A city's culture department is tendering for desktop rotational casting machines for its art colleges and community workshops. Their users cast hollow figures and props: cold-curing resin goes into a closed mould, which must tumble about two axes until the resin has set as an even shell. Turning moulds by hand for up to half an hour gives uneven walls and ties up a person.

The machine stands on a workbench indoors, among resin drips, and is used under a technician's supervision. It should arrive flat, to be put together and repaired by that technician with ordinary hand tools. It is a cheap product, and price weighs most in the award. Moulds vary in height, so the user must be able to centre each one. Taller moulds will be lashed on with the workshop's own cord.

The maker is a small fabrication firm that cuts, routes, mills, turns, bends, welds and prints, buys catalogue parts, and has suppliers for castings, mouldings, circuit boards and finishes.

| Item | Target or limit |
|---|---|
| Volume | 100 a year |
| Mould with resin | 2.5 kg, centre of mass up to 10 mm off each axis |
| Mould footprint | up to 100 x 200 mm |
| Mould height | 80 to 200 mm, centred on both axes |
| Holding devices supplied | for moulds up to 90 mm tall |
| Faster axis | endless, adjustable up to 14 rpm |
| Slower axis | endless, a quarter to a half of that speed |
| Bench space, with all moving parts | 850 wide, 600 deep, 650 mm high |
| Mass without mould | at most 7.5 kg |
| Supply | 12 V DC, at most 12 W |
| If blocked | no damage within 10 minutes |

The designer's answer:

**1. Let gravity move the resin**

At 14 rpm (1.47 rad/s), a point 150 mm from the axis feels 1.47² x 0.15 = 0.32 m/s², about 3% of gravity. The resin therefore runs to the lowest wall and is not flung outward. The work is lifting what is off balance: 2.5 kg x 9.81 x 0.010 m = 0.25 N m at each axis.

**2. One motor, with a belt that rolls round a fixed pulley**

An outer frame turns between two uprights, and an inner frame turns inside it.

- A second motor on the outer frame would add about 0.33 kg at 230 mm, or 0.74 N m of imbalance, and would need sliding contacts.
- Bevel gears and a shaft along the frame would not slip in a jam.

Instead, one pulley is fixed to the right upright. A 4 mm round polyurethane belt runs from it over two idlers at a frame corner to a pulley on the inner axis. Pitch diameters of 36 and 108 mm give a third of the outer speed, 4.7 rpm. Nothing electrical rides on the frames.

With 30 N assumed in each strand, friction of 0.3 and 168 degrees of wrap, the small pulley holds about 24.8 N. That gives 24.8 x 0.054 = 1.3 N m at the inner axis, against about 0.4 needed for the mould and its carrier. The tension is still to be measured.

**3. A mould plate that slides**

A fixed plate set for the middle height would leave the shortest and tallest moulds 30 mm off centre. That is 0.74 N m, too much on top of the frame's own imbalance.

So the plate hangs between two slotted ends, locked by four M4 carriage bolts and wing nuts. The slide runs from 95 mm down to 5 mm up, and centres moulds from 72 to 272 mm tall. At the low end the clamps still pass the outer frame by 5 mm. The two bolts at each end lie 46 mm apart along the slide, to resist cocking.

Four bought 110 mm bar clamps grip mould and plate together. Taller moulds are lashed through the plate's 3.2 mm slots, or round its long edges where a wide mould covers the slots.

**4. Sizes follow from the mould outward**

- The saddle ends stand 254 mm apart, and the wing nuts leave 232 mm for the mould.
- The inner frame is 355.6 mm square and 71.7 mm deep. Its edge sweeps a radius of √(177.8² + 35.9²) = 181.4 mm.
- The outer frame's opening is 368.3 mm, which leaves 2.8 mm at each side. Its outside is 457.2 mm.
- The uprights stand 486 mm apart, 14.4 mm clear of the frame at each side.
- The inner frame's corners sweep 257 mm about the main axis. That axis lies 285.65 mm above the deck, which leaves 29 mm.

**5. Flat board, bolted**

A welded tube frame would be stiffer, but it needs jigs and ships as a bulky box. Moulding tools would not pay at 100 a year. Melamine-faced MDF, 6.35 mm thick, needs only drawings, packs flat and wipes clean.

One joint is used 96 times: two tabs, 10 mm wide except at the ends of the short skirts, with an M3 x 16 screw between them, and a nut held in a T-slot. The screw passes one board and ends 0.9 mm beyond the nut. Two rings joined by 59 mm walls make each frame a deep, open box.

The deck is only 165 mm deep. On that alone, a push of about 8.6 x 9.81 x 0.0825 / 0.322 = 22 N at axis height would tip the fully loaded machine. So two cross feet of 9 mm plywood, as long as the 514 mm sweep, are held to the short skirts by two M4 screws each. They raise this to 8.9 x 9.81 x 0.257 / 0.322 = 70 N; without a mould it is 6.4 x 9.81 x 0.257 / 0.322 = 50 N.

**6. Pivots that tolerate board**

Each axis is located at one end and floats at the other, so errors in the board do not squeeze the bearings. Every pivot has a 608 bearing in a reamed MDF plate, shut in by a cover. Washers 0.8 mm thick make a 7.15 mm space for the 7 mm bearing.

The floating ends are 7.98 mm steel stub axles, pinned to aluminium hubs. About 6 kg turns on the main axis, so each end carries 30 N. The bearing lies 24 mm beyond the hub: 30 x 24 / 50 mm³ = 14 MPa.

At the located end of the main axis, an M8 bolt clamps the fixed pulley and the bearing's inner ring metal to metal. None of that clamp passes through the board. On the inner axis, a 16.5 mm spacer carries the frame's weight when the driven pulley points down. Without it, only friction would hold the opposite pivot panel in its open notches.

**7. Motor and control**

| Load on the main axis | Torque |
|---|---|
| Idler corner, about 0.15 kg at 217 mm | 0.32 N m |
| Driven pulley and its hub, about 0.09 kg at 230 mm | 0.20 N m |
| Mould, 10 mm off | 0.25 N m |
| Saddle, 0.24 kg, 59 mm low under a 200 mm mould | 0.14 N m |
| Inner axis, (0.25 + 0.14) / 3 through the belt | 0.13 N m |
| Sum, without friction | 1.04 N m |

A 37 mm gearmotor gives 1 N m continuously and 2.5 N m for moments, at 14 rpm. The sum is just over the continuous rating, but it takes every peak at once and is not a steady load. An Oldham coupling takes up misalignment between motor and stub axle.

The control board slows the motor by pulses and limits its current to 0.7 A: (0.7 − 0.1) x 3.5 N m/A = 2.1 N m, inside the gearbox's momentary 2.5 and the coupling's continuous 2.25. The gearbox cannot bear that for long. So when the current stays above 0.38 A for 5 seconds, which is (0.38 − 0.1) x 3.5 = 0.98 N m, the board cuts the motor off, and keeps it off until the knob is switched off and on. At full speed a turn takes 4.3 seconds, so passing peaks do not trip it. At low speed the peaks of a full load, up to 1.04 N m before friction, last longer and may trip it. So the outer frame needs a counterweight on its idle wall, against the 0.32 + 0.20 = 0.52 N m of idler corner and pulley. It has still to be sized, and the slowest speed tested with it. The speed knob also switches off the whole supply.

**8. Making**

- Boards: laser-cut. Our laser does not cut closed openings this narrow in 6.35 mm board, so 3.4 mm holes are drilled and the mould plate's slots routed.
- Hubs, idlers and fixed pulley: turned 6061 aluminium. Axles: turned C45 steel. Driven pulley: turned plywood. Cross feet: plywood, sawn and drilled.
- Motor plate: laser-cut aluminium, 3 mm. Control panel: laser-cut acrylic. Control board: FR4, from a circuit-board supplier.
- Bought: gearmotor, coupling, belt, six bearings, clamps, adapter, controls and fasteners.

**9. Leads**

The 12 V adapter plugs into the front panel. Two wires climb the left upright to the motor. The supply, knob and motor leads each fit only their own socket.

**10. Assembly and service**

1. Pin the axles to their hubs, and fit hubs and bearings to their boards.
2. Build the inner frame, then its pivot panels and pulley hub.
3. Build the outer frame round it; add the driven pulley and idlers.
4. Brace the uprights with their gussets; bolt the skirts to the deck, then the cross feet to the short skirts.
5. Offer up the right upright, hang the belt over the fixed pulley, and fit the pivot bolt.
6. Slide on the left upright, and bolt the deck under both.
7. Fit coupling, motor, controls and leads, then the saddle and clamps.

A cross-head screwdriver, hex keys, spanners, a hammer and a pin punch fit every screw, nut and pin, so ordinary hand tools do.

The belt is endless. Changing it means unbolting the deck from the uprights and gussets, taking out the pivot bolt and drawing off the right upright.

**11. Check against the brief**

| Target | Verdict |
|---|---|
| 100 a year | Met: no moulds or press tools |
| 2.5 kg, 10 mm off | To be tested with the counterweight: without it, up to 1.04 N m before friction, against 1 N m continuous |
| Footprint 100 x 200 mm | Met: 116 mm between clamp bars, 232 mm between wing nuts |
| Height 80 to 200 mm | Met: 72 to 272 mm can be centred |
| Holding up to 90 mm | Met: about 103 mm above the plate |
| 14 rpm, adjustable | Motor's rating; loaded speed to be tested, and how slowly a full load can turn before the cut-off trips |
| Slower axis | Ratio met: one third, less slight belt creep; the belt's grip depends on the tension, not yet measured |
| Bench space | Met without the guard: 786 wide, 514 deep, 579 mm high; to be checked with it |
| 7.5 kg | Estimated at 6.4 kg without the guard and counterweight; to be weighed with them |
| 12 V, 12 W | Met: 0.7 A x 12 V = 8.4 W |
| Blocked for 10 minutes | To be tested: a jam gives at most 2.1 N m, for 5 seconds, and what the control board lets stand is at most 0.98 N m, against the gearbox's continuous 1. The spread of trip current and motor torque can use up that 2%, and must be worked out first. The test must also cover low speed, and only the inner frame held, where the belt slips and the motor may run on |
| Low price | Not costed: parts, making and guard must be priced before we bid |

Weak spots, of which we accept only the second:

- There is no guard, and fingers can reach the gaps at the uprights and deck, so the need for safe hands is missed. Before release the frames need a guard that stops the motor when it is opened. Its shape, hinge and switch have still to be worked out; it raises the price, and must keep within the bench space and, together with the counterweight, the 1.1 kg still free.
- The slack saddle sticks if lifted at one end only.
- Cut board edges are bare and must be kept dry, which resin drips will not allow. They need a sealing coat before release, still to be chosen.

The model does not yet have the guard, the counterweight or sealed edges.

design.py (build123d, millimetres) builds the pieces and their assembly, and ends with product, the parts list, where each made piece names the folder of its shop programs. Its other words: bodies: what moves as one, the first standing still; joins: how the copies of a body hold; joints: a tree, each at 0 in the pose drawn; holds_by: the pair that keeps a setting, or hand, or load; stops: copies that meet at the end of a range; couples: gears, screws, belts and cables; cables: drawn only; order: each copy with the way it comes from, and how far; show: about six seconds of the product at work; prop: only held or worked on; in_place: wound, tied or threaded where it sits; carries: the load of its use; yearly: how many are made in a year; spec: the ratings, loads, sizes and flows of such a product; drives: what moves each axis; tools: tool points with their payload; tolerances: datums, sizes and fits that matter, by piece. Part 1 of 2:

FILE: design.py
"""Two-axis rotational casting machine: a bolted kit of laser-cut melamine board."""

from itertools import count
from math import acos, atan2, cos, hypot, radians, sin

from build123d import *


# Board and its tab-and-bolt joint
T = 6.35
PLAY = 0.3
TAB_W, TAB_PITCH = 10, 26.7
SLOT_DEPTH, NUT_SEAT = 12.7, 6.35
POCKET_W, POCKET_H = 5.8, 2.7
CLEAR = {3: 3.4, 4: 4.5, 6: 6.6, 8: 8.2}

# Standard parts
NUT = {3: (5.5, 2.4), 4: (7, 3.2), 6: (10, 5.2), 8: (13, 6.8)}  # across flats, height
LOCK_NUT_H = {4: 5, 6: 7, 8: 9.2}
WASHER = {4: (4.3, 9, 0.8), 6: (6.4, 12, 1.6), 8: (8.4, 16, 1.6)}  # bore, outside, thickness
WASHER_T = {d: sizes[2] for d, sizes in WASHER.items()}
CSK_D, CSK_H = 8.96, 2.48  # ISO 10642 M4

# Stand
BASE_L, BASE_W, SKIRT_H = 762, 165.1, 30
DECK_TOP = SKIRT_H + T
DECK_JOINTS = (-346, 0, 346)
CROSS_FOOT_L, CROSS_FOOT_T = 514, 9  # as long as the frames' sweep, against tipping
CROSS_FOOT_SCREWS = [(-50, 0), (50, 0)]
AXIS_Z = 322
AXIS_H = AXIS_Z - DECK_TOP
SPAN = 486
UPRIGHT_X = SPAN / 2 + T
UPRIGHT_JOINT = 43
UPRIGHT_TOP, UPRIGHT_SHOULDER = 46, 10  # above the axis
UPRIGHT_LOBES = [(44, 34, 19), (60, 30, 8), (65, 22, 7), (70, 10, 12), (30, 48.5, 3)]  # across, above the axis, radius
GUSSET_Y, GUSSET_FOOT, GUSSET_H = 65, 118, 297
GUSSET_TIP, GUSSET_KNEE = 4, (25, 274)
GUSSET_FOOT_JOINTS, GUSSET_WALL_JOINTS = (24, 94), (139, 270)
GUSSET_RELIEF_H = 58

# Frames; their own z is square to the rings, and the minor axis is their y
MAJOR_POSE, MINOR_POSE = 32, 57
OUTER_SIZE, INNER_SIZE, RAIL, WALL_H = 457.2, 355.6, 44.45, 59
HALF_DEPTH = WALL_H / 2 + T
OUTER_JOINT, INNER_JOINT = 114.3, 63.5
INNER_SHIFT = 4
RAIL_PANEL_W, PIVOT_PANEL_W, SADDLE_PANEL_W = 60, 76, 120
KEY_HOLE = 8.5  # for the key of the idle pivot's screw

# Pivots: each axis is located by a bolt that clamps one bearing, and its stub axle floats in the other
AXLE_D, BEARING_D, BEARING_W = 8, 22, 7  # bearing 608
INNER_RING_D, SEAL_GAP, LEAD_IN = 12, 0.5, 0.5
PIVOT_HOLE, PIVOT_SCREWS = 19, 26
HOLDER_W, HOLDER_R, HOLDER_SEAT_D = 40, 7, BEARING_D - 0.03  # goes in by thumb
COVER_Z = T + WASHER_T[4]  # washers between plate and cover make up the bearing's width
SEAT_PLAY = COVER_Z - BEARING_W
HUB_D, HUB_FLANGE, HUB_BOSS_D, HUB_H, SPIGOT_D = 48, 6, 16, 16, PIVOT_HOLE - PLAY
STUB_D, STUB_L = AXLE_D - 0.02, 68
PIN_D, PIN_AT, PIN_GRIP = 3, 5, 0.04  # spring pin ISO 8752
IDLE_NOSE_L = (OUTER_SIZE - INNER_SIZE) / 2 - RAIL - INNER_SHIFT + T + SEAT_PLAY
IDLE_BORE_L, SPACER_L = 7, 10
THRUST_SPACER_L = 16.5  # the inner frame stands on it when the pulley is down, since the idle pivot's panel lies in notches that are open that way

# Belt drive
BELT_D, BELT_PLANE, GROOVE_R = 4, 235, 2.2
PULLEY_D, PULLEY_T, PULLEY_PITCH = 110, 9, 108
PULLEY_BORE, PILOT_FIT, PULLEY_SQUEEZE, PULLEY_TAP_L = 14, 0.1, 0.1, 15
PULLEY_FLANGE_D, PULLEY_FLANGE_T, PULLEY_HUB_L, PULLEY_WALL_HOLE = 36, 4, 31, 40
DRIVE_PIN_R, DRIVE_PIN_L, DRIVE_PIN_HOLE, DRIVE_PIN_DEPTH = 13, 8, 3.2, 5
PULLEY_SEAT = HUB_H + T + BELT_PLANE - PULLEY_T / 2 - INNER_SIZE / 2 + INNER_SHIFT  # from the inner end of its stub axle
RATIO = 3
FIXED_D, FIXED_W = 70, 12
FIXED_PITCH, FIXED_RIM_D, FIXED_FLANGE, FIXED_SPIGOT_D = PULLEY_PITCH / RATIO, 39, 5.5, 13.7  # the groove lies deep in the gap
FIXED_NOSE = SPAN / 2 - OUTER_SIZE / 2 + T + SEAT_PLAY
STUD_R, STUD_L = 23, 30
IDLER_D, IDLER_W, IDLER_PITCH, IDLER_TRACK = 38, 12, 36, 4
BELT_HIGH = 43.3  # where the strands cross the idlers
IDLER_XY = BELT_PLANE - IDLER_PITCH / 2
IDLER_FOOT, SHIM_T = 36.8, 1
IDLER_SEAT_D = BEARING_D - 0.015  # the middle of N7
IDLER_AXLE_L, IDLER_THREAD_L = 119, 13.5
IDLER_BODY_D, IDLER_JOURNAL_D = 10, AXLE_D - 0.02

# Motor, on a plate whose own y runs from the gearbox to the shaft
GEARBOX_D, GEARBOX_L, CAN_D, CAN_L, END_CAP_L = 37, 29, 35, 47, 3
SHAFT_OFFSET, SHAFT_D, SHAFT_FLAT, SHAFT_FLAT_L, SHAFT_L = 7, 6, 5.5, 12, 21
MOTOR_BOSS_D, MOTOR_BOSS_H, MOTOR_CIRCLE = 12, 6, 31
MOTOR_PLATE_T, MOTOR_TWIST, EAR_R = 3, 14, 6
MOTOR_EARS = [(-26, 24), (26, 24), (0, -46)]
MOTOR_WAIST, MOTOR_SCALLOP = (16, -16), (48, 27)  # the scallop between the upper ears: its centre's height, and its radius
MOTOR_SPACER_D, MOTOR_SPACER_L, MOTOR_SPACER_TAP_L = 7, 50, 12
COUPLING_D, COUPLING_L, COUPLING_HUB_L, COUPLING_TENON, COUPLING_SLIT = 19, 25.4, 9.7, (4.8, 2.4), 1
COUPLING_SCREW_AT, COUPLING_TURN = (2.5, 6.3, 8.7), 150  # a key reaches both screws between the bearing's nuts

# Saddle, in the inner frame's coordinates
SADDLE_W, ARM_W, ARM_R = 114.3, 28.6, 4
SADDLE_FOOT, SADDLE_TOP, SADDLE_CROTCH = -52.5, 160, -20
SADDLE_HALF = INNER_SIZE / 2 - RAIL
INNER_RAIL = RAIL - PLAY  # the slack saddle slides with this play at each end, and its wing nuts flex the panels onto it
ARM_X, LOCK_Z = (SADDLE_W - ARM_W) / 2, 23  # bolts this far apart keep it from cocking when it is pushed at the plate's edge
SADDLE_DOWN, SADDLE_UP = 95, 5
PLATE_TOP, PLATE_JOINT = -41, 31.75
SLOT_W, SLOT_L, SLOT_PITCH, SLOT_ROWS, DASH_L, DASHES = 3.2, 200, 10.6, 9, 24.5, 7
TICK, TICK_PITCH, TICKS, TICK_FROM = 0.3, 6.35, 17, 6.35
MOULD_D, MOULD_H, MOULD_Y, PLUG_D, PLUG_H = 110, 69, -10, 40, 12
PAD_SQUEEZE, PLUG_SQUEEZE = 0.4, 1
CLAMP_X, CLAMP_Y, CLAMP_TURN, CLAMP_REACH = 62, 37, 12, 31
BAR_W, BAR_T, BAR_L, BAR_BELOW, PAD_H = 7.5, 2.8, 224, 24, 6

# Controls; the panel's place is from the gusset's inner foot
PANEL_W, PANEL_H, PANEL_T, PANEL_AT = 70, 42, 3, (54, 50)
PANEL_SCREWS = (59, 31)
JACK_X, POT_X = -17, 13.5
DIAL_R, DIAL_TICK, DIAL_SWEEP, DIAL_TICKS = 11.5, 3, 300, 11
WINDOW = (50, 22)
PCB_W, PCB_H, PCB_T, PCB_R, PCB_HOLE, STANDOFF_L = 68, 40, 1.6, 2, 3.2, 25
# Supply, potentiometer with its switch, and motor: each lead fits its own socket only
PCB_PLUGS = {"J1": (-19, -14, 2, "VH"), "J2": (11.5, -14.5, 5, "XH"), "J3": (-17, 14.5, 2, "XH")}  # x, y, poles, series
PLUG_PITCH, PLUG_TOP = {"XH": 2.5, "VH": 3.96}, {"XH": 9.8, "VH": 16.5}  # JST XH and VH: pitch, and height when mated
ADAPTER, ADAPTER_AT = (86, 38, 28), (-318, 32)

UP = (Align.CENTER, Align.CENTER, Align.MIN)
DOWN = (Align.CENTER, Align.CENTER, Align.MAX)
ABOVE, BELOW, OUTWARD = (Align.CENTER, Align.MIN), (Align.CENTER, Align.MAX), (Align.MIN, Align.CENTER)


# ---------------------------------------------------------------- joints in the flat

def spot(x, y, turn=0):
    """A joint's place on a board; its own y points out of the edge."""
    return Location((x, y), turn)


def sides(distance, along, turns=(0, 90, 180, 270)):
    """Joints on the sides of a square."""
    return [spot(0, 0, turn) * spot(x, distance) for turn in turns for x in along]


def tabs(places, width=TAB_W):
    """Two tabs, and between them the T-slot that traps the nut."""
    apart = (TAB_PITCH - TAB_W + width) / 2
    with Locations(*places):
        with Locations((-apart, 0), (apart, 0)):
            Rectangle(width, T, align=ABOVE)
        Rectangle(CLEAR[3], SLOT_DEPTH, align=BELOW, mode=Mode.SUBTRACT)
        with Locations((0, -NUT_SEAT)):
            Rectangle(POCKET_W, POCKET_H, align=BELOW, mode=Mode.SUBTRACT)


def mortises(places):
    """The two openings for a pair of tabs, and the screw hole between them."""
    with Locations(*places):
        with GridLocations(TAB_PITCH, 0, 2, 1):
            Rectangle(TAB_W + PLAY, T + PLAY, mode=Mode.SUBTRACT)
        Circle(CLEAR[3] / 2, mode=Mode.SUBTRACT)


def holes(diameter, *points):
    with Locations(*(points or [(0, 0)])):
        Circle(diameter / 2, mode=Mode.SUBTRACT)


def corners(width, height):
    return [(x * width / 2, y * height / 2) for y in (-1, 1) for x in (-1, 1)]


def countersinks(places):
    """M4 screws that lie flush with the board's upper face."""
    with Locations(*[place * Pos(0, 0, T) for place in places]):
        CounterSinkHole(CLEAR[4] / 2, CSK_D / 2, counter_sink_angle=90)


def ring_joints(size):
    along, rail = (OUTER_JOINT, RAIL) if size == OUTER_SIZE else (INNER_JOINT, INNER_RAIL)
    rim, opening = (size - T) / 2, rail - (size + T) / 2
    if size == OUTER_SIZE:
        return sides(rim, (-along, along)) + sides(opening, (-along, along), (90, 270)) + sides(opening, (0,), (0, 180))
    return sides(rim, (-along, along)) + sides(opening, (0,))


SKIRT_JOINTS = sides((BASE_W - T) / 2, DECK_JOINTS, (0, 180)) + sides((BASE_L - T) / 2, (0,), (90, 270))
FOOT_JOINTS = sides(UPRIGHT_X - T / 2, (-UPRIGHT_JOINT, UPRIGHT_JOINT), (90, 270)) + sides(
    GUSSET_Y, [side * (UPRIGHT_X + x) for side in (-1, 1) for x in GUSSET_FOOT_JOINTS], (0, 180))
GUSSET_JOINTS = [spot(side * GUSSET_Y, z, 90) for side in (-1, 1) for z in GUSSET_WALL_JOINTS]
PLATE_JOINTS = [spot(side * PLATE_JOINT, PLATE_TOP - T / 2) for side in (-1, 1)]
LOCK_BOLTS = [(ARM_X, -LOCK_Z), (-ARM_X, LOCK_Z)]
MOTOR_SCREWS = [(x, y - SHAFT_OFFSET) for x, y in corners(MOTOR_CIRCLE * sin(radians(30)), MOTOR_CIRCLE * cos(radians(30)))]
PIVOT_SQUARE = corners(PIVOT_SCREWS, PIVOT_SCREWS)
PIVOT_SUNK = [spot(x, y) for x, y in PIVOT_SQUARE]
MOTOR_UPRIGHT_SUNK = [spot(0, AXIS_H) * place for place in PIVOT_SUNK] + [spot(0, AXIS_H, -MOTOR_TWIST) * spot(x, y) for x, y in MOTOR_EARS]
STUDS = [(0, -STUD_R), (0, STUD_R)]
DRIVE_PINS = [(-DRIVE_PIN_R, 0), (DRIVE_PIN_R, 0)]


# ---------------------------------------------------------------- stand

def make_deck():
    with BuildPart() as deck:
        with BuildSketch():
            Rectangle(BASE_L, BASE_W)
            mortises(SKIRT_JOINTS + FOOT_JOINTS)
        extrude(amount=T)
    return deck.part


def make_long_skirt():
    with BuildPart() as skirt:
        with BuildSketch():
            Rectangle(BASE_L, SKIRT_H)
            tabs(sides(SKIRT_H / 2, DECK_JOINTS, (0,)))
            mortises(sides((BASE_L - T) / 2, (0,), (90, 270)))
        extrude(amount=T)
    return skirt.part


def make_short_skirt():
    with BuildPart() as skirt:
        with BuildSketch():
            Rectangle(BASE_W - 2 * T, SKIRT_H)
            tabs(sides(SKIRT_H / 2, (0,), (0,)))
            tabs(sides(BASE_W / 2 - T, (0,), (90, 270)), (SKIRT_H - TAB_PITCH + TAB_W) / 2)
            holes(CLEAR[4], *CROSS_FOOT_SCREWS)
        extrude(amount=T)
    return skirt.part


def make_cross_foot():
    """Stands on edge against a short skirt's outer face"""
    with BuildPart() as foot:
        with BuildSketch():
            Rectangle(CROSS_FOOT_L, SKIRT_H)
            holes(CLEAR[4], *CROSS_FOOT_SCREWS)
        extrude(amount=CROSS_FOOT_T)
    return foot.part


def upright_outline():
    """Stands on y = 0; two skull-shaped lobes crown its shoulders."""
    Rectangle(BASE_W, AXIS_H + UPRIGHT_SHOULDER, align=ABOVE)
    Rectangle(2 * UPRIGHT_LOBES[0][0], AXIS_H + UPRIGHT_TOP, align=ABOVE)
    Rectangle(2 * UPRIGHT_LOBES[1][0], AXIS_H + UPRIGHT_LOBES[1][1], align=ABOVE)
    for x, y, radius in UPRIGHT_LOBES:
        with Locations((-x, AXIS_H + y), (x, AXIS_H + y)):
            Circle(radius)
    tabs(sides(0, (-UPRIGHT_JOINT, UPRIGHT_JOINT), (180,)))
    mortises(GUSSET_JOINTS)


def make_motor_upright():
    with BuildPart() as upright:
        with BuildSketch():
            upright_outline()
            holes(PIVOT_HOLE, (0, AXIS_H))
        extrude(amount=T)
        countersinks(MOTOR_UPRIGHT_SUNK)
    return upright.part


def make_pulley_upright():
    with BuildPart() as upright:
        with BuildSketch():
            upright_outline()
            with Locations((0, AXIS_H)):
                holes(FIXED_SPIGOT_D + PLAY)
                holes(CLEAR[6], *STUDS)
        extrude(amount=T)
    return upright.part


def gusset_outline():
    """Its foot lies along x, and the edge that meets the upright along y."""
    Polygon((0, 0), (GUSSET_FOOT, 0), GUSSET_KNEE, (GUSSET_TIP, GUSSET_H), (0, GUSSET_H), align=None)
    Rectangle(T, GUSSET_RELIEF_H, align=Align.MIN, mode=Mode.SUBTRACT)
    tabs([spot(x, 0, 180) for x in GUSSET_FOOT_JOINTS] + [spot(0, y, 90) for y in GUSSET_WALL_JOINTS])


def make_gusset():
    with BuildPart() as gusset:
        with BuildSketch():
            gusset_outline()
        extrude(amount=T)
    return gusset.part


def make_panel_gusset():
    with BuildPart() as gusset:
        with BuildSketch():
            gusset_outline()
            with Locations(PANEL_AT):
                RectangleRounded(*WINDOW, 5, mode=Mode.SUBTRACT)
                holes(CLEAR[3], *corners(*PANEL_SCREWS))
        extrude(amount=T)
    return gusset.part


# ---------------------------------------------------------------- frames

def ring_outline(size, rail):
    Rectangle(size, size)
    Rectangle(size - 2 * rail, size - 2 * rail, mode=Mode.SUBTRACT)
    mortises(ring_joints(size))


def side_wall_outline(size, joint):
    Rectangle(size, WALL_H)
    tabs(sides(WALL_H / 2, (-joint, joint), (0, 180)))
    mortises(sides((size - T) / 2, (0,), (90, 270)))


def end_wall_outline(size, joint):
    Rectangle(size - 2 * T, WALL_H)
    tabs(sides(WALL_H / 2, (-joint, joint), (0, 180)) + sides(size / 2 - T, (0,), (90, 270)))


def panel_outline(width):
    Rectangle(width, WALL_H)
    tabs(sides(WALL_H / 2, (0,), (0, 180)))


def make_outer_ring():
    with BuildPart() as ring:
        with BuildSketch():
            ring_outline(OUTER_SIZE, RAIL)
            holes(IDLER_BODY_D + PLAY, (IDLER_XY, -IDLER_XY))
        extrude(amount=T)
    return ring.part


def make_outer_side_wall():
    with BuildPart() as wall:
        with BuildSketch():
            side_wall_outline(OUTER_SIZE, OUTER_JOINT)
            holes(PIVOT_HOLE)
        extrude(amount=T)
        countersinks(PIVOT_SUNK)
    return wall.part


def make_outer_pulley_wall():
    with BuildPart() as wall:
        with BuildSketch():
            end_wall_outline(OUTER_SIZE, OUTER_JOINT)
            holes(PULLEY_WALL_HOLE)
        extrude(amount=T)
    return wall.part


def make_outer_idle_wall():
    with BuildPart() as wall:
        with BuildSketch():
            end_wall_outline(OUTER_SIZE, OUTER_JOINT)
            holes(KEY_HOLE)
        extrude(amount=T)
    return wall.part


def make_rail_panel():
    with BuildPart() as panel:
        with BuildSketch():
            panel_outline(RAIL_PANEL_W)
        extrude(amount=T)
    return panel.part


def make_pivot_panel():
    with BuildPart() as panel:
        with BuildSketch():
            panel_outline(PIVOT_PANEL_W)
            holes(PIVOT_HOLE)
        extrude(amount=T)
        countersinks(PIVOT_SUNK)
    return panel.part


def make_inner_ring():
    with BuildPart() as ring:
        with BuildSketch():
            ring_outline(INNER_SIZE, INNER_RAIL)
        extrude(amount=T)
    return ring.part


def make_inner_side_wall():
    with BuildPart() as wall:
        with BuildSketch():
            side_wall_outline(INNER_SIZE, INNER_JOINT)
        extrude(amount=T)
    return wall.part


def make_inner_pivot_wall():
    with BuildPart() as wall:
        with BuildSketch():
            end_wall_outline(INNER_SIZE, INNER_JOINT)
            holes(PIVOT_HOLE)
        extrude(amount=T)
        countersinks(PIVOT_SUNK)
    return wall.part


def make_saddle_panel():
    with BuildPart() as panel:
        with BuildSketch():
            panel_outline(SADDLE_PANEL_W)
            with Locations(*LOCK_BOLTS):
                Rectangle(CLEAR[4], CLEAR[4], mode=Mode.SUBTRACT)  # for the carriage bolts' necks
        extrude(amount=T)
    return panel.part


# ---------------------------------------------------------------- saddle

def scale_ticks():
    """Quarter-inch ticks on both sides of each arm's slot, read at the wing nut: x from, x to, y."""
    return [(*sorted((x + side * 4, x + side * (10 if k % 4 == 0 else 7))), TICK_FROM + k * TICK_PITCH)
            for x in (-ARM_X, ARM_X) for side in (-1, 1) for k in range(TICKS)]


def make_saddle_end():
    """The ends of its slots stop the slide at the M4 bolts; the slot of the lower bolt is the longer."""
    slack = (CLEAR[4] - 4) / 2
    slot_to = LOCK_Z + SADDLE_DOWN - slack
    with BuildPart() as end:
        with BuildSketch() as outline:
            with Locations((0, SADDLE_FOOT)):
                Rectangle(SADDLE_W, SADDLE_TOP - SADDLE_FOOT, align=ABOVE)
            with Locations((0, SADDLE_TOP)):
                Rectangle(SADDLE_W - 2 * ARM_W, SADDLE_TOP - SADDLE_CROTCH, align=BELOW, mode=Mode.SUBTRACT)
            fillet(outline.vertices().filter_by_position(Axis.Y, SADDLE_CROTCH - 1, SADDLE_TOP + 1), ARM_R)
            for x, y in LOCK_BOLTS:
                slot_from = y - SADDLE_UP + slack
                with Locations((x, (slot_from + slot_to) / 2)):
                    SlotCenterToCenter(slot_to - slot_from, CLEAR[4], rotation=90, mode=Mode.SUBTRACT)
            mortises(PLATE_JOINTS)
        extrude(amount=T)
        with BuildSketch(Plane.XY.offset(T)):
            for left, right, y in scale_ticks():
                with Locations(((left + right) / 2, y)):
                    Rectangle(right - left, TICK)
        extrude(amount=-TICK, mode=Mode.SUBTRACT)
    return end.part


def make_mould_plate():
    with BuildPart() as plate:
        with BuildSketch():
            Rectangle(SADDLE_W, 2 * (SADDLE_HALF - T))
            tabs(sides(SADDLE_HALF - T, (-PLATE_JOINT, PLATE_JOINT), (0, 180)))
            with GridLocations(2 * SLOT_PITCH, 0, SLOT_ROWS // 2, 1):
                SlotOverall(SLOT_L, SLOT_W, rotation=90, mode=Mode.SUBTRACT)
            with GridLocations(2 * SLOT_PITCH, (SLOT_L - DASH_L) / (DASHES - 1), SLOT_ROWS // 2 + 1, DASHES):
                SlotOverall(DASH_L, SLOT_W, rotation=90, mode=Mode.SUBTRACT)
        extrude(amount=T)
    return plate.part


# ---------------------------------------------------------------- pivots

def half_section(points):
    """A closed half section (radius, z), to be turned about z."""
    with BuildSketch(Plane.XZ) as section:
        Polygon(*points, align=None)
    return section.sketch


def holder_outline(bore):
    RectangleRounded(HOLDER_W, HOLDER_W, HOLDER_R)
    holes(bore)
    holes(CLEAR[4], *PIVOT_SQUARE)


def make_bearing_plate():
    """Cut from the rings' offcuts; its bearing is shut in between the wall and the cover"""
    with BuildPart() as plate:
        with BuildSketch():
            holder_outline(HOLDER_SEAT_D)
        extrude(amount=T)
    return plate.part


def make_bearing_cover():
    """Touches the outer ring only"""
    with BuildPart() as cover:
        with BuildSketch():
            holder_outline(PIVOT_HOLE)
        extrude(amount=T)
    return cover.part


def cross_hole(z):
    with Locations(Plane.XZ * Pos(0, z)):
        Cylinder(PIN_D / 2, 2 * HUB_BOSS_D, mode=Mode.SUBTRACT)


def hub_flange():
    """The flange seats on z = 0, and the spigot fills the wall's hole."""
    revolve(half_section([(0, -T), (SPIGOT_D / 2 - LEAD_IN, -T), (SPIGOT_D / 2, LEAD_IN - T), (SPIGOT_D / 2, 0),
                          (HUB_D / 2, 0), (HUB_D / 2, HUB_FLANGE), (0, HUB_FLANGE)]), Axis.Z)
    with Locations(*PIVOT_SQUARE):
        Hole(4 / 2)  # M4


def make_hub():
    """Pinned to its stub axle, whose end lies flush with the boss"""
    with BuildPart() as hub:
        hub_flange()
        Cylinder(HUB_BOSS_D / 2, HUB_H, align=UP)
        with Locations(Pos(0, 0, -T) * Rot(180, 0, 0)):
            CounterSinkHole(AXLE_D / 2, AXLE_D / 2 + LEAD_IN, counter_sink_angle=90)
        cross_hole(HUB_H - PIN_AT)
    return hub.part


def make_idle_hub():
    """An M8 screw clamps the bearing's inner ring against its nose"""
    with BuildPart() as hub:
        hub_flange()
        Cylinder(INNER_RING_D / 2, T + IDLE_NOSE_L, align=DOWN)
        Hole(8 / 2)  # M8
        with Locations((0, 0, -T - IDLE_NOSE_L)):
            Cylinder(CLEAR[8] / 2, IDLE_BORE_L, align=UP, mode=Mode.SUBTRACT)
    return hub.part


def make_stub_axle():
    """A plain rod, the same from both ends, that slides into hubs and bearing by hand"""
    with BuildPart() as axle:
        Cylinder(STUB_D / 2, STUB_L, align=UP)
        chamfer(axle.edges().filter_by(GeomType.CIRCLE), LEAD_IN)
        cross_hole(PIN_AT)
        cross_hole(STUB_L - PIN_AT)
    return axle.part


def tube(outside, bore, length):
    with BuildPart() as part:
        with BuildSketch():
            Circle(outside / 2)
            holes(bore)
        extrude(amount=length)
    return part.part


# ---------------------------------------------------------------- belt drive

def belt_groove(pitch, z, track=0):
    """Half section of a round-bottomed groove on whose floor the belt lies at that pitch diameter."""
    with BuildSketch(Plane.XZ) as groove:
        with Locations(((pitch - BELT_D) / 2, z)):
            with GridLocations(0, track, 1, 2 if track else 1):
                SlotOverall(4 * BELT_D, 2 * GROOVE_R, align=OUTWARD)
            if track:
                Rectangle(4 * BELT_D, track, align=OUTWARD)
    return groove.sketch


FIXED_FRONT = [(INNER_RING_D / 2, FIXED_NOSE), (INNER_RING_D / 2, FIXED_W), (FIXED_RIM_D / 2, FIXED_W), (FIXED_RIM_D / 2, FIXED_FLANGE), (FIXED_D / 2, FIXED_FLANGE)]


def make_fixed_pulley():
    """Its flange lies against the upright on z = 0. Spigot and nose carry the pivot bolt's clamp to the bearing, so none of it goes through the board."""
    with BuildPart() as pulley:
        revolve(half_section([(0, FIXED_NOSE), *FIXED_FRONT, (FIXED_D / 2, 0), (FIXED_SPIGOT_D / 2, 0), (FIXED_SPIGOT_D / 2, LEAD_IN - T),
                              (FIXED_SPIGOT_D / 2 - LEAD_IN, -T), (0, -T)]), Axis.Z)
        revolve(belt_groove(FIXED_PITCH, SPAN / 2 - BELT_PLANE), Axis.Z, mode=Mode.SUBTRACT)
        with Locations((0, 0, -T)):
            with Locations(Rot(180, 0, 0)):
                CounterSinkHole(CLEAR[8] / 2, CLEAR[8] / 2 + LEAD_IN, counter_sink_angle=90)
        with Locations(*STUDS):
            Hole(6 / 2)  # M6
    return pulley.part


def make_driven_pulley():
    with BuildPart() as pulley:
        with BuildSketch():
            Circle(PULLEY_D / 2)
            holes(PULLEY_BORE)
        extrude(amount=PULLEY_T)
        revolve(belt_groove(PULLEY_PITCH, PULLEY_T / 2), Axis.Z, mode=Mode.SUBTRACT)
        with Locations(*DRIVE_PINS):
            Cylinder(DRIVE_PIN_HOLE / 2, DRIVE_PIN_DEPTH, align=UP, mode=Mode.SUBTRACT)
    return pulley.part


PILOT_D, PILOT_L, STUB_END = PULLEY_BORE - PILOT_FIT, PULLEY_T - PULLEY_SQUEEZE, STUB_L - PULLEY_SEAT


def make_pulley_hub():
    """The pulley seats on z = 0, centred by the pilot and driven by two pins; its screw bottoms on the pilot before it crushes the wood"""
    with BuildPart() as hub:
        Cylinder(PILOT_D / 2, PILOT_L, align=UP)
        chamfer(hub.edges().sort_by(Axis.Z)[-1], LEAD_IN)
        Cylinder(PULLEY_FLANGE_D / 2, PULLEY_FLANGE_T, align=DOWN)
        Cylinder(HUB_BOSS_D / 2, PULLEY_HUB_L, align=DOWN)
        Hole(6.8 / 2)
        with Locations((0, 0, PILOT_L)):
            Hole(8 / 2, PULLEY_TAP_L)  # M8
        with Locations(Pos(0, 0, -PULLEY_HUB_L) * Rot(180, 0, 0)):
            CounterSinkHole(AXLE_D / 2, AXLE_D / 2 + LEAD_IN, PULLEY_HUB_L + STUB_END, 90)
        with Locations(*DRIVE_PINS):
            Hole(PIN_D / 2)
        cross_hole(STUB_END - PIN_AT)
    return hub.part


IDLER_BEARING_Z = HALF_DEPTH + WASHER_T[8] + SHIM_T
IDLER_SEAT = IDLER_BEARING_Z + BEARING_W - IDLER_FOOT


def make_idler():
    """The groove is wide, as the belt climbs across it."""
    with BuildPart() as idler:
        Cylinder(IDLER_D / 2, IDLER_W, align=UP)
        Hole(PIVOT_HOLE / 2)
        Cylinder(IDLER_SEAT_D / 2, IDLER_SEAT, align=UP, mode=Mode.SUBTRACT)
        Cone(IDLER_SEAT_D / 2 + LEAD_IN, IDLER_SEAT_D / 2, LEAD_IN, align=UP, mode=Mode.SUBTRACT)
        revolve(belt_groove(IDLER_PITCH, IDLER_W / 2, IDLER_TRACK), Axis.Z, mode=Mode.SUBTRACT)
    return idler.part


THREAD_LEAD, IDLER_TOP = 0.9, IDLER_BEARING_Z + BEARING_W
IDLER_AXLE_END = [(IDLER_JOURNAL_D / 2 - THREAD_LEAD, IDLER_AXLE_L / 2), (IDLER_JOURNAL_D / 2, IDLER_AXLE_L / 2 - THREAD_LEAD),
                  (IDLER_JOURNAL_D / 2, HALF_DEPTH), (IDLER_BODY_D / 2, HALF_DEPTH)]


def make_idler_axle():
    """A journal and an M8 thread at each end; the nuts clamp the bearings against its shoulders, which lie flush with the rings."""
    with BuildPart() as axle:
        revolve(half_section([(0, IDLER_AXLE_L / 2), *IDLER_AXLE_END, (IDLER_BODY_D / 2, 0), (0, 0)]), Axis.Z)
        mirror(about=Plane.XY)
    return axle.part


def make_belt():
    """In the outer frame's coordinates: round the driven pulley, over an idler to the fixed pulley, and back over the other idler."""
    def leaves(radius):
        """Where a strand that aims at the idlers' corner touches a pulley: along the rail, and high."""
        angle = atan2(BELT_HIGH, BELT_PLANE) + acos(radius / hypot(BELT_HIGH, BELT_PLANE))
        return radius * cos(angle), radius * sin(angle)

    (big_x, big_z), (small_y, small_z) = leaves(PULLEY_PITCH / 2), leaves(FIXED_PITCH / 2)
    big = [(big_x, -BELT_PLANE, side * big_z) for side in (1, -1)]
    small = [(BELT_PLANE, -small_y, side * small_z) for side in (1, -1)]
    with BuildPart() as belt:
        with BuildLine() as path:
            for side, start, end in zip((1, -1), big, small):
                FilletPolyline(start, (BELT_PLANE, -BELT_PLANE, side * BELT_HIGH), end, radius=IDLER_PITCH / 2)
            ThreePointArc(big[0], (-PULLEY_PITCH / 2, -BELT_PLANE, 0), big[1])
            ThreePointArc(small[0], (BELT_PLANE, FIXED_PITCH / 2, 0), small[1])
        for run in path.edges():
            with BuildSketch(Plane(run @ 0, z_dir=run % 0)):
                Circle(BELT_D / 2)
            sweep(path=run)
    return belt.part


# ---------------------------------------------------------------- motor and controls

def make_motor_plate():
    (waist_x, waist_y), (scallop_y, scallop_r) = MOTOR_WAIST, MOTOR_SCALLOP
    with BuildPart() as plate:
        with BuildSketch() as outline:
            Polygon(MOTOR_EARS[1], MOTOR_EARS[0], (-waist_x, waist_y), MOTOR_EARS[2], MOTOR_WAIST, align=None)
            offset(amount=EAR_R)
            holes(2 * scallop_r, (0, scallop_y))
            fillet(outline.vertices().group_by(Axis.Y)[-1].sort_by(Axis.X)[1:3], EAR_R)
            holes(MOTOR_BOSS_D + PLAY)
            holes(CLEAR[4], *MOTOR_EARS)
            holes(CLEAR[3], *MOTOR_SCREWS)
        extrude(amount=MOTOR_PLATE_T)
    return plate.part


def make_motor_spacer():
    with BuildPart() as spacer:
        Cylinder(MOTOR_SPACER_D / 2, MOTOR_SPACER_L, align=UP)
        with Locations(Pos(0, 0, MOTOR_SPACER_L), Rot(180, 0, 0)):
            Hole(4 / 2, MOTOR_SPACER_TAP_L)  # M4
    return spacer.part


MOTOR_TAGS = [(x, -SHAFT_OFFSET - CAN_D / 2 - 2, -GEARBOX_L - 5) for x in (-4, 4)]


def make_gearmotor():
    """The face is z = 0, with the shaft on the z axis."""
    back = -GEARBOX_L - CAN_L
    with BuildPart() as motor:
        with Locations((0, -SHAFT_OFFSET)):
            Cylinder(GEARBOX_D / 2, GEARBOX_L, align=DOWN)
            Cylinder(CAN_D / 2, -back, align=DOWN)
            fillet(motor.edges().sort_by(Axis.Z)[0], 2)
            Cylinder(6.5, 3.5 - back, align=DOWN)
        for z, width in ((-GEARBOX_L - 0.5, 1), (back + END_CAP_L, 0.6)):  # seams at the gearbox and the end cap
            with Locations((0, -SHAFT_OFFSET, z)):
                Cylinder(CAN_D / 2, width, mode=Mode.SUBTRACT)
                Cylinder(CAN_D / 2 - 1, width)
        with Locations((0, -SHAFT_OFFSET, -GEARBOX_L - 4.5)), PolarLocations(CAN_D / 2, 2):
            Box(4, 9, 4, mode=Mode.SUBTRACT)  # vents
        with Locations(*[(0, -SHAFT_OFFSET, back + z) for z in (15, 22)]), PolarLocations(CAN_D / 2, 2, 90):
            Box(2, 3, 3, mode=Mode.SUBTRACT)  # lances that hold the magnets
        with Locations(*MOTOR_TAGS):
            Box(3, 4, 3, align=(Align.CENTER, Align.MIN, Align.CENTER))
        Cylinder(MOTOR_BOSS_D / 2, MOTOR_BOSS_H, align=UP)
        Hole(SHAFT_D / 2 + 0.02, 12)
        with Locations(*MOTOR_SCREWS):
            Hole(3 / 2, 6)
    return motor.part


def make_gearmotor_shaft():
    with BuildPart() as shaft:
        with Locations((0, 0, -12)):
            Cylinder(SHAFT_D / 2, SHAFT_L + 12, align=UP)
        chamfer(shaft.edges().sort_by(Axis.Z)[-1], LEAD_IN)
        with Locations((0, SHAFT_D / 2 - SHAFT_FLAT, SHAFT_L)):
            Box(SHAFT_D, SHAFT_D, SHAFT_FLAT_L, align=(Align.CENTER, Align.MAX, Align.MAX), mode=Mode.SUBTRACT)
    return shaft.part


COUPLING_ENDS = [Rot(0, 0, 0), Rot(180, 0, 90)]  # toward the motor, and toward the stub axle
COUPLING_SCREWS = [end * Pos(COUPLING_SCREW_AT) * Rot(0, 90, 0) for end in COUPLING_ENDS]


def make_coupling():
    """Two slit clamp hubs, whose tenons slide crosswise in the disc between them; the motor's hub has a D bore."""
    (tenon_w, tenon_h), disc = COUPLING_TENON, COUPLING_L - 2 * COUPLING_HUB_L
    with BuildPart() as coupling:
        Cylinder(COUPLING_D / 2, COUPLING_L)
        chamfer(coupling.edges().filter_by(GeomType.CIRCLE), LEAD_IN)
        with BuildPart(mode=Mode.SUBTRACT):  # the disc lies a little below the hubs
            Cylinder(COUPLING_D / 2, disc)
            Cylinder(COUPLING_D / 2 - LEAD_IN, disc, mode=Mode.SUBTRACT)
            with Locations(*[end * Pos(0, 0, disc / 2) for end in COUPLING_ENDS]):
                Box(tenon_w, 2 * COUPLING_D, tenon_h, align=DOWN, mode=Mode.SUBTRACT)
        for end, bore, flat in zip(COUPLING_ENDS, (SHAFT_D, AXLE_D), (SHAFT_FLAT, AXLE_D)):
            with BuildSketch(Plane(end).offset(disc / 2)):
                Circle(bore / 2)
                with Locations((0, bore / 2 - flat)):
                    Rectangle(bore, bore, align=BELOW, mode=Mode.SUBTRACT)
                Rectangle(COUPLING_SLIT, COUPLING_D, align=ABOVE)
            extrude(amount=COUPLING_HUB_L, mode=Mode.SUBTRACT)
        with Locations(*COUPLING_SCREWS):
            Cylinder(4.8 / 2, COUPLING_D, align=UP, mode=Mode.SUBTRACT)
            Cylinder(2.7 / 2, COUPLING_SCREW_AT[0], align=DOWN, mode=Mode.SUBTRACT)
            Cylinder(2.5 / 2, COUPLING_D, align=DOWN, mode=Mode.SUBTRACT)  # M2.5
    return coupling.part


def dial_ticks():
    return PolarLocations(DIAL_R, DIAL_TICKS, 90 - DIAL_SWEEP / 2, DIAL_SWEEP, endpoint=True)


POT_BUSH_D, POT_PEG = 7, 7.8  # 16 mm potentiometer: M7 x 0.75 bush, and a peg beside it


def make_control_panel():
    with BuildPart() as panel:
        with BuildSketch():
            RectangleRounded(PANEL_W, PANEL_H, 4)
            holes(CLEAR[3], *corners(*PANEL_SCREWS))
            holes(CLEAR[8], (JACK_X, 0))
            holes(POT_BUSH_D + PLAY, (POT_X, 0))
            holes(CLEAR[3], (POT_X, -POT_PEG))
        extrude(amount=PANEL_T)
        with BuildSketch(Plane.XY.offset(PANEL_T)):
            with Locations((POT_X, 0)), dial_ticks():
                Rectangle(DIAL_TICK, TICK)
        extrude(amount=-TICK, mode=Mode.SUBTRACT)
    return panel.part


def make_pwm_board():
    with BuildPart() as board:
        with BuildSketch():
            RectangleRounded(PCB_W, PCB_H, PCB_R)
            holes(PCB_HOLE, *corners(*PANEL_SCREWS))
        extrude(amount=PCB_T)
    return board.part


POT_LUGS = [(x, 8.5, -7) for x in (-5, 0, 5)]
SWITCH_LUGS = [(x, 0, -17) for x in (-4, 4)]


def make_potentiometer():
    """Seats on z = 0 behind the panel; the on-off switch is its rear deck."""
    with BuildPart() as pot:
        Cylinder(8.5, 14, align=DOWN)
        Cylinder(POT_BUSH_D / 2, 7, align=UP)
        with Locations((0, -POT_PEG + 0.3)):
            Cylinder(1, 2, align=UP)
        with Locations((0, 5.5, -4)):
            Box(14, 8, 1.5)
        with Locations(*POT_LUGS, *SWITCH_LUGS):
            Box(2, 1, 3.5, align=UP)
        Hole(SHAFT_D / 2 + 0.02, 8)
    return pot.part


def make_potentiometer_shaft():
    with BuildPart() as shaft:
        with Locations((0, 0, -8)):
            Cylinder(SHAFT_D / 2, 28, align=UP)
    return shaft.part


def make_knob():
    with BuildPart() as knob:
        Cone(8, 7, 19, align=UP)
        fillet(knob.edges().sort_by(Axis.Z)[-1], 1.2)
        with Locations((0, 0, 5)), PolarLocations(8, 16):
            Cylinder(0.8, 14, align=UP, mode=Mode.SUBTRACT)
        Cylinder(6.5, 2, align=UP, mode=Mode.SUBTRACT)
        Cylinder(SHAFT_D / 2, 14, align=UP, mode=Mode.SUBTRACT)
        with Locations(Pos(0, 0, 19) * Rot(0, 0, 90 + DIAL_SWEEP / 2) * Pos(4, 0)):
            Box(5, 0.8, 1, mode=Mode.SUBTRACT)
    return knob.part


JACK_LUGS = [(x, 0, -13) for x in (-2.5, 2.5)]


def make_jack():
    with BuildPart() as jack:
        Cylinder(5, 2, align=UP)
        Cylinder(4, 8, align=DOWN)
        Cylinder(3.25, 13, align=DOWN)
        Hole(5.5 / 2, 7.5)
    return jack.part


PLUG_L = 34


def make_plug():
    """5.5 x 2.1 barrel plug; its grip begins at z = 0."""
    with BuildPart() as plug:
        revolve(half_section([(0, -9.5), (2.75, -9.5), (2.75, 0), (5, 0), (5.5, 2), (5.5, 16), (3.8, 20), (2.6, PLUG_L), (0, PLUG_L)]), Axis.Z)
    return plug.part


def make_adapter():
    with BuildPart() as adapter:
        Box(*ADAPTER, align=UP)
        fillet(adapter.edges(), 3)
        with BuildSketch(Plane.YZ.offset(-ADAPTER[0] / 2)):
            with Locations((0, ADAPTER[2] / 2)):
                SlotOverall(19, 11)  # IEC C8 inlet
        extrude(amount=14, mode=Mode.SUBTRACT)
    return adapter.part


TIE_MOUNT_H = 5


def make_tie_mount():
    with BuildPart() as mount:
        Box(19, 19, 1.2, align=UP)
        Box(10, 4, TIE_MOUNT_H + 1.5, align=UP)
        with Locations((0, 0, 1.2)):
            Box(7, 4, TIE_MOUNT_H - 1, align=UP, mode=Mode.SUBTRACT)
    return mount.part


# ---------------------------------------------------------------- bar clamps and mould
# A clamp's bar lies on z and its jaws reach along x; each jaw's pad begins at z = 0.

def bar_way():
    Box(BAR_W, BAR_T, 200, mode=Mode.SUBTRACT)


def pad_foot(mode=Mode.ADD):
    """The ribbed foot of a jaw, over which its pad is pushed."""
    with Locations((CLAMP_REACH, 0, PAD_H / 2)):
        Box(10, 8, PAD_H / 2, align=UP, mode=mode)
        Box(11.2, 9.2, 1.2, align=UP, mode=mode)


def make_clamp_bar():
    with BuildPart() as bar:
        Box(BAR_W, BAR_T, BAR_L, align=UP)
        with Locations(Plane.XZ * Pos(0, BAR_L - 6)):
            Hole(1.5)
    return bar.part


def make_clamp_grip():
    with BuildPart() as grip:
        with BuildSketch(Plane.XZ):
            with BuildLine():
                Spline((-10, 47), (-24, 49), (-42, 53), (-58, 54))
                ThreePointArc((-58, 54), (-65, 45), (-60, 33))
                Spline((-60, 33), (-40, 34), (-14, 30))
                Polyline((-14, 30), (4, 17), (13, 19), (24, PAD_H), (38, PAD_H), (13, 45), (-10, 47))
            make_face()
            for x, height in ((-25, 8), (-36, 10), (-47, 12)):
                with Locations((x, 37 + height / 2)):
                    RectangleRounded(6.5, height, 1.5, mode=Mode.SUBTRACT)
            Polygon((20, 22), (26, 11), (30, 11), (22, 24), align=None, mode=Mode.SUBTRACT)
        extrude(amount=6.5, both=True)
        with BuildSketch(Plane.XZ):
            with Locations((-2, 34)):
                Ellipse(17, 22)
        extrude(amount=9, both=True)
        fillet(grip.edges().group_by(Axis.Y)[0] + grip.edges().group_by(Axis.Y)[-1], 2.4)
        bar_way()
        pad_foot()
        with Locations(Plane.XZ * Pos(-12, 25)):
            Cylinder(6.5, 10, mode=Mode.SUBTRACT)
            Cylinder(2, 10)
    return grip.part


def make_clamp_trigger():
    """With the release lever under it; the pivots lie inside the grip."""
    with BuildPart() as trigger:
        with BuildSketch(Plane.XZ):
            with BuildLine():
                Spline((-12, 29), (-36, 29), (-59, 23))
                Line((-59, 23), (-55, 5))
                Spline((-55, 5), (-38, 14), (-12, 19))
                Line((-12, 19), (-12, 29))
            make_face()
            Polygon((-25, 6), (-8, 14), (-12, 22), (-27, 9), align=None)
            with Locations((-12, 25)):
                Circle(6.5)
        extrude(amount=5, both=True)
        add(make_clamp_grip(), mode=Mode.SUBTRACT)
    return trigger.part


def make_clamp_jaw():
    with BuildPart() as jaw:
        with BuildSketch(Plane.XZ):
            with BuildLine():
                Polyline((-7, 21), (-7, 13), (8, 13), (23, PAD_H), (38, PAD_H))
                Spline((38, PAD_H), (24, 22), (6, 29), (-3, 27), (-7, 21))
            make_face()
            Polygon((9, 17), (15, 14), (16, 22), (9, 25), align=None, mode=Mode.SUBTRACT)
            Polygon((19, 12.5), (28, 9.5), (25, 15.5), (20, 19.5), align=None, mode=Mode.SUBTRACT)
        extrude(amount=6.5, both=True)
        Box(BAR_W, BAR_T, BAR_BELOW, align=UP, mode=Mode.SUBTRACT)
        pad_foot()
    return jaw.part


def make_clamp_pad():
    with BuildPart() as pad:
        with BuildSketch():
            with Locations((CLAMP_REACH, 0)):
                RectangleRounded(23, 17, 6)
        extrude(amount=PAD_H)
        pad_foot(Mode.SUBTRACT)
    return pad.part


def make_mould():
    with BuildPart() as mould:
        Cylinder(MOULD_D / 2, MOULD_H, align=UP)
        fillet(mould.edges().sort_by(Axis.Z)[-1], 2)
        with Locations((0, 0, MOULD_H - PLUG_H)):
            Cylinder(PLUG_D / 2, PLUG_H, align=UP, mode=Mode.SUBTRACT)
        with Locations((0, 0, MOULD_H / 2 + 2)):
            Sphere(28, mode=Mode.SUBTRACT)  # the cavity
    return mould.part


def make_mould_plug():
    with BuildPart() as plug:
        Cylinder(PLUG_D / 2 + PLUG_SQUEEZE, PLUG_H, align=UP)
    return plug.part


# ---------------------------------------------------------------- standard parts

def hexagon(across_flats, height, bore):
    with BuildPart() as part:
        with BuildSketch():
            RegularPolygon(across_flats / 2, 6, major_radius=False)
            holes(bore)
        extrude(amount=height)
    return part.part


def nut(d):
    return hexagon(*NUT[d], d)


def lock_nut(d):
    with BuildPart() as part:
        add(nut(d))
        Cylinder(0.46 * NUT[d][0], LOCK_NUT_H[d], align=UP)
        Hole(d / 2)
    return part.part


def washer(d):
    bore, outside, thickness = WASHER[d]
    return tube(outside, bore, thickness)


def socket(across_flats, top, depth):
    with BuildSketch(Plane.XY.offset(top)) as key:
        RegularPolygon(across_flats / 2, 6, major_radius=False)
    extrude(key.sketch, amount=-depth, mode=Mode.SUBTRACT)


def pan_screw(d, length):
    head, height = {3: (5.6, 2.4), 4: (8, 3.1)}[d]
    with BuildPart() as screw:
        Cylinder(head / 2, height, align=UP)
        fillet(screw.edges().sort_by(Axis.Z)[-1], height * 0.55)
        Cylinder(d / 2, length, align=DOWN)
        with Locations((0, 0, height)), PolarLocations(0, 2, 0, 180):
            Box(head / 2, d / 5, height / 2, align=DOWN, mode=Mode.SUBTRACT)
    return screw.part


def countersunk_screw(length):
    with BuildPart() as screw:
        Cone(4 / 2, CSK_D / 2, CSK_H, align=DOWN)
        Cylinder(4 / 2, length, align=DOWN)
        socket(2.5, 0, 1.8)
    return screw.part


def cap_screw(d, length):
    head, key = {2.5: (4.5, 2), 4: (7, 3), 8: (13, 6)}[d]
    with BuildPart() as screw:
        Cylinder(head / 2, d, align=UP)
        Cylinder(d / 2, length, align=DOWN)
        socket(key, d, 0.55 * d)
    return screw.part


def spring_pin(length):
    return tube(PIN_D + PIN_GRIP, 0.6 * PIN_D, length)


def set_screw(d, length):
    with BuildPart() as screw:
        Cylinder(d / 2, length, align=DOWN)
        chamfer(screw.edges().sort_by(Axis.Z)[0], d / 8)
        socket(d / 2, 0, d / 2)
    return screw.part


def hex_bolt(length):
    with BuildPart() as bolt:
        with BuildSketch():
            RegularPolygon(NUT[8][0] / 2, 6, major_radius=False)
        extrude(amount=5.3)
        Cylinder(8 / 2, length, align=DOWN)
    return bolt.part


def dome(diameter, height):
    with BuildSketch(Plane.XZ) as section:
        with BuildLine():
            Polyline((0, height), (0, 0), (diameter / 2, 0), (diameter / 2, height / 5))
            TangentArc((0, height), (diameter / 2, height / 5), tangent=(1, 0))
        make_face()
    revolve(section.sketch, Axis.Z)


def truss_screw(length):
    with BuildPart() as screw:
        dome(20, 4.5)
        Cylinder(8 / 2, length, align=DOWN)
        socket(5, 4.5, 3)
    return screw.part


def carriage_bolt(length):
    with BuildPart() as bolt:
        dome(10, 2.4)
        Box(4.3, 4.3, 3, align=DOWN)
        Cylinder(4 / 2, length, align=DOWN)
    return bolt.part


def wing_nut():
    with BuildPart() as part:
        Cone(4, 3.2, 5.2, align=UP)
        with BuildSketch(Plane.XZ):
            Polygon((2.6, 1.8), (3.7, 1.8), (10, 7), (10, 9.2), (6.8, 10.4), (2.6, 5), align=None)
            mirror(about=Plane.YZ)
        extrude(amount=0.8, both=True)
        Hole(4 / 2)
    return part.part


def bearing_outer_ring():
    """With its two shields, which lie below the rings' faces."""
    with BuildPart() as ring:
        add(tube(BEARING_D, PIVOT_HOLE, BEARING_W))
        with Locations((0, 0, 0.3)):
            add(tube(PIVOT_HOLE, INNER_RING_D + 2 * SEAL_GAP, BEARING_W - 0.6))
    return ring.part


# ---------------------------------------------------------------- where everything stands

FLIP = Rot(180, 0, 0)
OUTER = Pos(0, 0, AXIS_Z) * Rot(MAJOR_POSE, 0, 0)
INNER = OUTER * Rot(0, MINOR_POSE, 0) * Pos(0, INNER_SHIFT, 0)
FRONT, RIGHT, BACK, LEFT = 0, 90, 180, 270


def wall(frame, side, distance):
    """A board on one side of a frame, whose upper face looks outward from that distance."""
    return frame * Rot(0, 0, side) * Pos(0, T - distance) * Rot(90, 0, 0)


def panel(frame, side, distance):
    """The same, looking inward."""
    return frame * Rot(0, 0, side) * Pos(0, -T - distance) * Rot(-90, 0, 180)


def rings(frame):
    return [frame * Pos(0, 0, -HALF_DEPTH), frame * Pos(0, 0, WALL_H / 2)]


def on_top(board, joints):
    return [board * joint * Pos(0, 0, T) for joint in joints]


def from_below(board, joints):
    return [board * joint * Rot(0, 180, 0) for joint in joints]


def pattern(board, points, z=0):
    return [board * Pos(x, y, z) for x, y in points]


deck_at = Pos(0, 0, SKIRT_H)
long_skirts = [wall(Pos(0, 0, SKIRT_H / 2), side, BASE_W / 2) for side in (FRONT, BACK)]
short_skirts = [wall(Pos(0, 0, SKIRT_H / 2), side, BASE_L / 2) for side in (LEFT, RIGHT)]
skirt_insides = [skirt * FLIP for skirt in short_skirts]
uprights = [panel(Pos(0, 0, DECK_TOP), side, SPAN / 2) for side in (LEFT, RIGHT)]
left_axis, right_axis = [upright * Pos(0, AXIS_H) for upright in uprights]
gussets = [Pos(0, y, DECK_TOP) * Rot(0, 0, turn) * Pos(UPRIGHT_X, T / 2) * Rot(90, 0, 0) for turn in (180, 0) for y in (-GUSSET_Y, GUSSET_Y)]

outer_rings, inner_rings = rings(OUTER), rings(INNER)
outer_walls = {side: wall(OUTER, side, OUTER_SIZE / 2) for side in (FRONT, RIGHT, BACK, LEFT)}
inner_walls = {side: wall(INNER, side, INNER_SIZE / 2) for side in (FRONT, RIGHT, BACK, LEFT)}
pivot_panels = [panel(OUTER, side, OUTER_SIZE / 2 - RAIL) for side in (FRONT, BACK)]
saddle_panels = [panel(INNER, side, INNER_SIZE / 2 - INNER_RAIL) for side in (FRONT, BACK)]
saddle_ends = [panel(INNER, side, SADDLE_HALF - T) for side in (FRONT, BACK)]
rail_panels = [panel(OUTER, side, OUTER_SIZE / 2 - RAIL) * Pos(x, 0) for side in (LEFT, RIGHT) for x in (-OUTER_JOINT, OUTER_JOINT)]
rail_panels += [panel(INNER, side, INNER_SIZE / 2 - INNER_RAIL) for side in (LEFT, RIGHT)]


def frame_joints(size, frame_rings, walls):
    corner = sides((size - T) / 2, (0,), (90, 270))
    lower, upper = frame_rings
    return from_below(lower, ring_joints(size)) + on_top(upper, ring_joints(size)) + on_top(walls[LEFT], corner) + on_top(walls[RIGHT], corner)


# Each bolted joint is the place of its screw's head, with x along the edge.
bolted = {
    "gussets": [p for upright in uprights for p in on_top(upright, GUSSET_JOINTS)],
    "feet": from_below(deck_at, FOOT_JOINTS),
    "skirts": on_top(deck_at, SKIRT_JOINTS) + [p for skirt in long_skirts for p in on_top(skirt, sides((BASE_L - T) / 2, (0,), (90, 270)))],
    "outer": frame_joints(OUTER_SIZE, outer_rings, outer_walls),
    "inner": frame_joints(INNER_SIZE, inner_rings, inner_walls),
    "saddle": [p for end in saddle_ends for p in from_below(end, PLATE_JOINTS)],
}
joint_heads = [place for places in bolted.values() for place in places]
NUT_IN_SLOT = Pos(0, 0, -T - NUT_SEAT) * Rot(180, 0, 90)

# Boards that carry a bearing, and those that carry a hub, each on its lower face
bearing_boards = [left_axis, outer_walls[RIGHT], *pivot_panels]
hub_boards = [outer_walls[LEFT], inner_walls[FRONT], inner_walls[BACK]]
holders, hubs = [board * FLIP for board in bearing_boards], [board * FLIP for board in hub_boards]
stubs = [board * Pos(0, 0, -HUB_H) for board in hub_boards[:2]]
pulley_at = stubs[1] * Pos(0, 0, PULLEY_SEAT)
cross_pins = [stub * Pos(0, HUB_BOSS_D / 2, z) * Rot(90, 0, 0) for stub, z in ((stubs[0], PIN_AT), (stubs[1], PIN_AT), (stubs[1], STUB_L - PIN_AT))]

idler_sides = [OUTER * Pos(IDLER_XY, -IDLER_XY) * turn for turn in (Rot(0, 0, 0), FLIP)]
bearings = [holder * Pos(0, 0, SEAT_PLAY) for holder in holders] + [side * Pos(0, 0, IDLER_BEARING_Z) for side in idler_sides]
right_outside = right_axis * FLIP

motor_wall = left_axis * Rot(0, 0, -MOTOR_TWIST)
motor_at = motor_wall * Pos(0, 0, -WASHER_T[4] - MOTOR_SPACER_L - MOTOR_PLATE_T)
SHAFT_GAP = (motor_at.position - stubs[0].position).length - STUB_L - SHAFT_L
coupling_at = stubs[0] * Pos(0, 0, STUB_L + SHAFT_GAP / 2) * Rot(0, 0, COUPLING_TURN)
motor_shaft_at = coupling_at * Pos(0, 0, SHAFT_GAP / 2 + SHAFT_L) * Rot(0, 180, 0)

panel_at = Pos(-UPRIGHT_X - PANEL_AT[0], -GUSSET_Y - T / 2, DECK_TOP + PANEL_AT[1]) * Rot(90, 0, 0)
gusset_back = panel_at * Pos(0, 0, -T) * Rot(0, 180, 0)
pcb_at = gusset_back * Pos(0, 0, STANDOFF_L)
pot_at, jack_at = panel_at * Pos(POT_X, 0), panel_at * Pos(JACK_X, 0, PANEL_T)
panel_square = corners(*PANEL_SCREWS)
tie_mounts = [uprights[0] * Pos(-12, z) * FLIP for z in (110, 195)]

lock_bolts = [place * Pos(x, y) for place in saddle_panels for x, y in LOCK_BOLTS]
mould_at = INNER * Pos(0, MOULD_Y, PLATE_TOP)
CLAMP_SIDES = corners(2, 2)
clamps = [mould_at * Pos(x * CLAMP_X, y * CLAMP_Y) * Rot(0, 0, 90 + 90 * x + x * y * CLAMP_TURN) for x, y in CLAMP_SIDES]
clamp_tops, clamp_feet = [clamp * Pos(0, 0, MOULD_H - PAD_SQUEEZE) for clamp in clamps], [clamp * Pos(0, 0, PAD_SQUEEZE - T) * FLIP for clamp in clamps]

if __name__ == "__main__":
    long_skirt, short_skirt, gusset = make_long_skirt(), make_short_skirt(), make_gusset()
    outer_ring, outer_side_wall, pivot_panel, rail_panel = make_outer_ring(), make_outer_side_wall(), make_pivot_panel(), make_rail_panel()
    inner_ring, inner_side_wall, inner_pivot_wall = make_inner_ring(), make_inner_side_wall(), make_inner_pivot_wall()
    saddle_panel, saddle_end, bearing_plate, bearing_cover = make_saddle_panel(), make_saddle_end(), make_bearing_plate(), make_bearing_cover()
    hub, stub_axle, idler, motor_spacer, tie_mount = make_hub(), make_stub_axle(), make_idler(), make_motor_spacer(), make_tie_mount()
    bar, grip, trigger, jaw, pad = make_clamp_bar(), make_clamp_grip(), make_clamp_trigger(), make_clamp_jaw(), make_clamp_pad()
    m3x8, m3x16, m3_nut, m4x12, m2_5x8 = pan_screw(3, 8), pan_screw(3, 16), nut(3), cap_screw(4, 12), cap_screw(2.5, 8)
    sunk, stud = {length: countersunk_screw(length) for length in (12, 16, 30)}, set_screw(6, STUD_L)
    cross_pin, drive_pin = spring_pin(HUB_BOSS_D), spring_pin(DRIVE_PIN_L)
    washers, lock_nuts = {d: washer(d) for d in WASHER}, {d: lock_nut(d) for d in LOCK_NUT_H}
    outer_race, inner_race, shim = bearing_outer_ring(), tube(INNER_RING_D, AXLE_D, BEARING_W), tube(INNER_RING_D, 8.1, SHIM_T)
    lock_bolt, wing, standoff = carriage_bolt(20), wing_nut(), hexagon(5.5, STANDOFF_L, 3)
    cross_foot, foot_screw = make_cross_foot(), pan_screw(4, 25)

    assembly = Compound(children=[
        deck_at * make_deck(),  # Deck-1
        *[place * long_skirt for place in long_skirts],  # Long skirt
        *[place * short_skirt for place in short_skirts],  # Short skirt
        *[place * Pos(0, 0, T) * cross_foot for place in short_skirts],  # Cross foot
        *[place * foot_screw for skirt in short_skirts for place in pattern(skirt, CROSS_FOOT_SCREWS, T + CROSS_FOOT_T)],  # Foot screw
        *[place * washers[4] for inside in skirt_insides for place in pattern(inside, CROSS_FOOT_SCREWS)],  # Foot washer
        *[place * lock_nuts[4] for inside in skirt_insides for place in pattern(inside, CROSS_FOOT_SCREWS, WASHER_T[4])],  # Foot nut
        uprights[0] * make_motor_upright(),  # Motor upright-1
        uprights[1] * make_pulley_upright(),  # Pulley upright-1
        gussets[0] * make_panel_gusset(),  # Panel gusset-1
        *[place * gusset for place in gussets[1:]],  # Gusset

        *[place * outer_ring for place in outer_rings],  # Outer ring
        *[outer_walls[side] * outer_side_wall for side in (LEFT, RIGHT)],  # Outer side wall
        outer_walls[FRONT] * make_outer_pulley_wall(),  # Outer pulley wall-1
        outer_walls[BACK] * make_outer_idle_wall(),  # Outer idle wall-1
        *[place * pivot_panel for place in pivot_panels],  # Pivot panel
        *[place * rail_panel for place in rail_panels],  # Rail panel
        *[place * inner_ring for place in inner_rings],  # Inner ring
        *[inner_walls[side] * inner_side_wall for side in (LEFT, RIGHT)],  # Inner side wall
        *[inner_walls[side] * inner_pivot_wall for side in (FRONT, BACK)],  # Inner pivot wall
        *[place * saddle_panel for place in saddle_panels],  # Saddle panel
        *[place * saddle_end for place in saddle_ends],  # Saddle end
        INNER * Pos(0, 0, PLATE_TOP - T) * make_mould_plate(),  # Mould plate-1
        *[place * m3x16 for place in joint_heads],  # Joint screw
        *[place * NUT_IN_SLOT * m3_nut for place in joint_heads],  # Joint nut

        *[place * bearing_plate for place in holders],  # Bearing plate
        *[place * Pos(0, 0, COVER_Z) * bearing_cover for place in holders],  # Bearing cover
        *[place * sunk[30] for board in bearing_boards for place in pattern(board, PIVOT_SQUARE, T)],  # Bearing screw
        *[place * washers[4] for holder in holders for place in pattern(holder, PIVOT_SQUARE, T)],  # Cover shim
        *[place * washers[4] for holder in holders for place in pattern(holder, PIVOT_SQUARE, COVER_Z + T)],  # Cover washer
        *[place * lock_nuts[4] for holder in holders for place in pattern(holder, PIVOT_SQUARE, COVER_Z + T + WASHER_T[4])],  # Cover nut
        *[place * outer_race for place in bearings],  # Bearing outer race
        *[place * inner_race for place in bearings],  # Bearing inner race
        *[place * hub for place in hubs[:2]],  # Hub
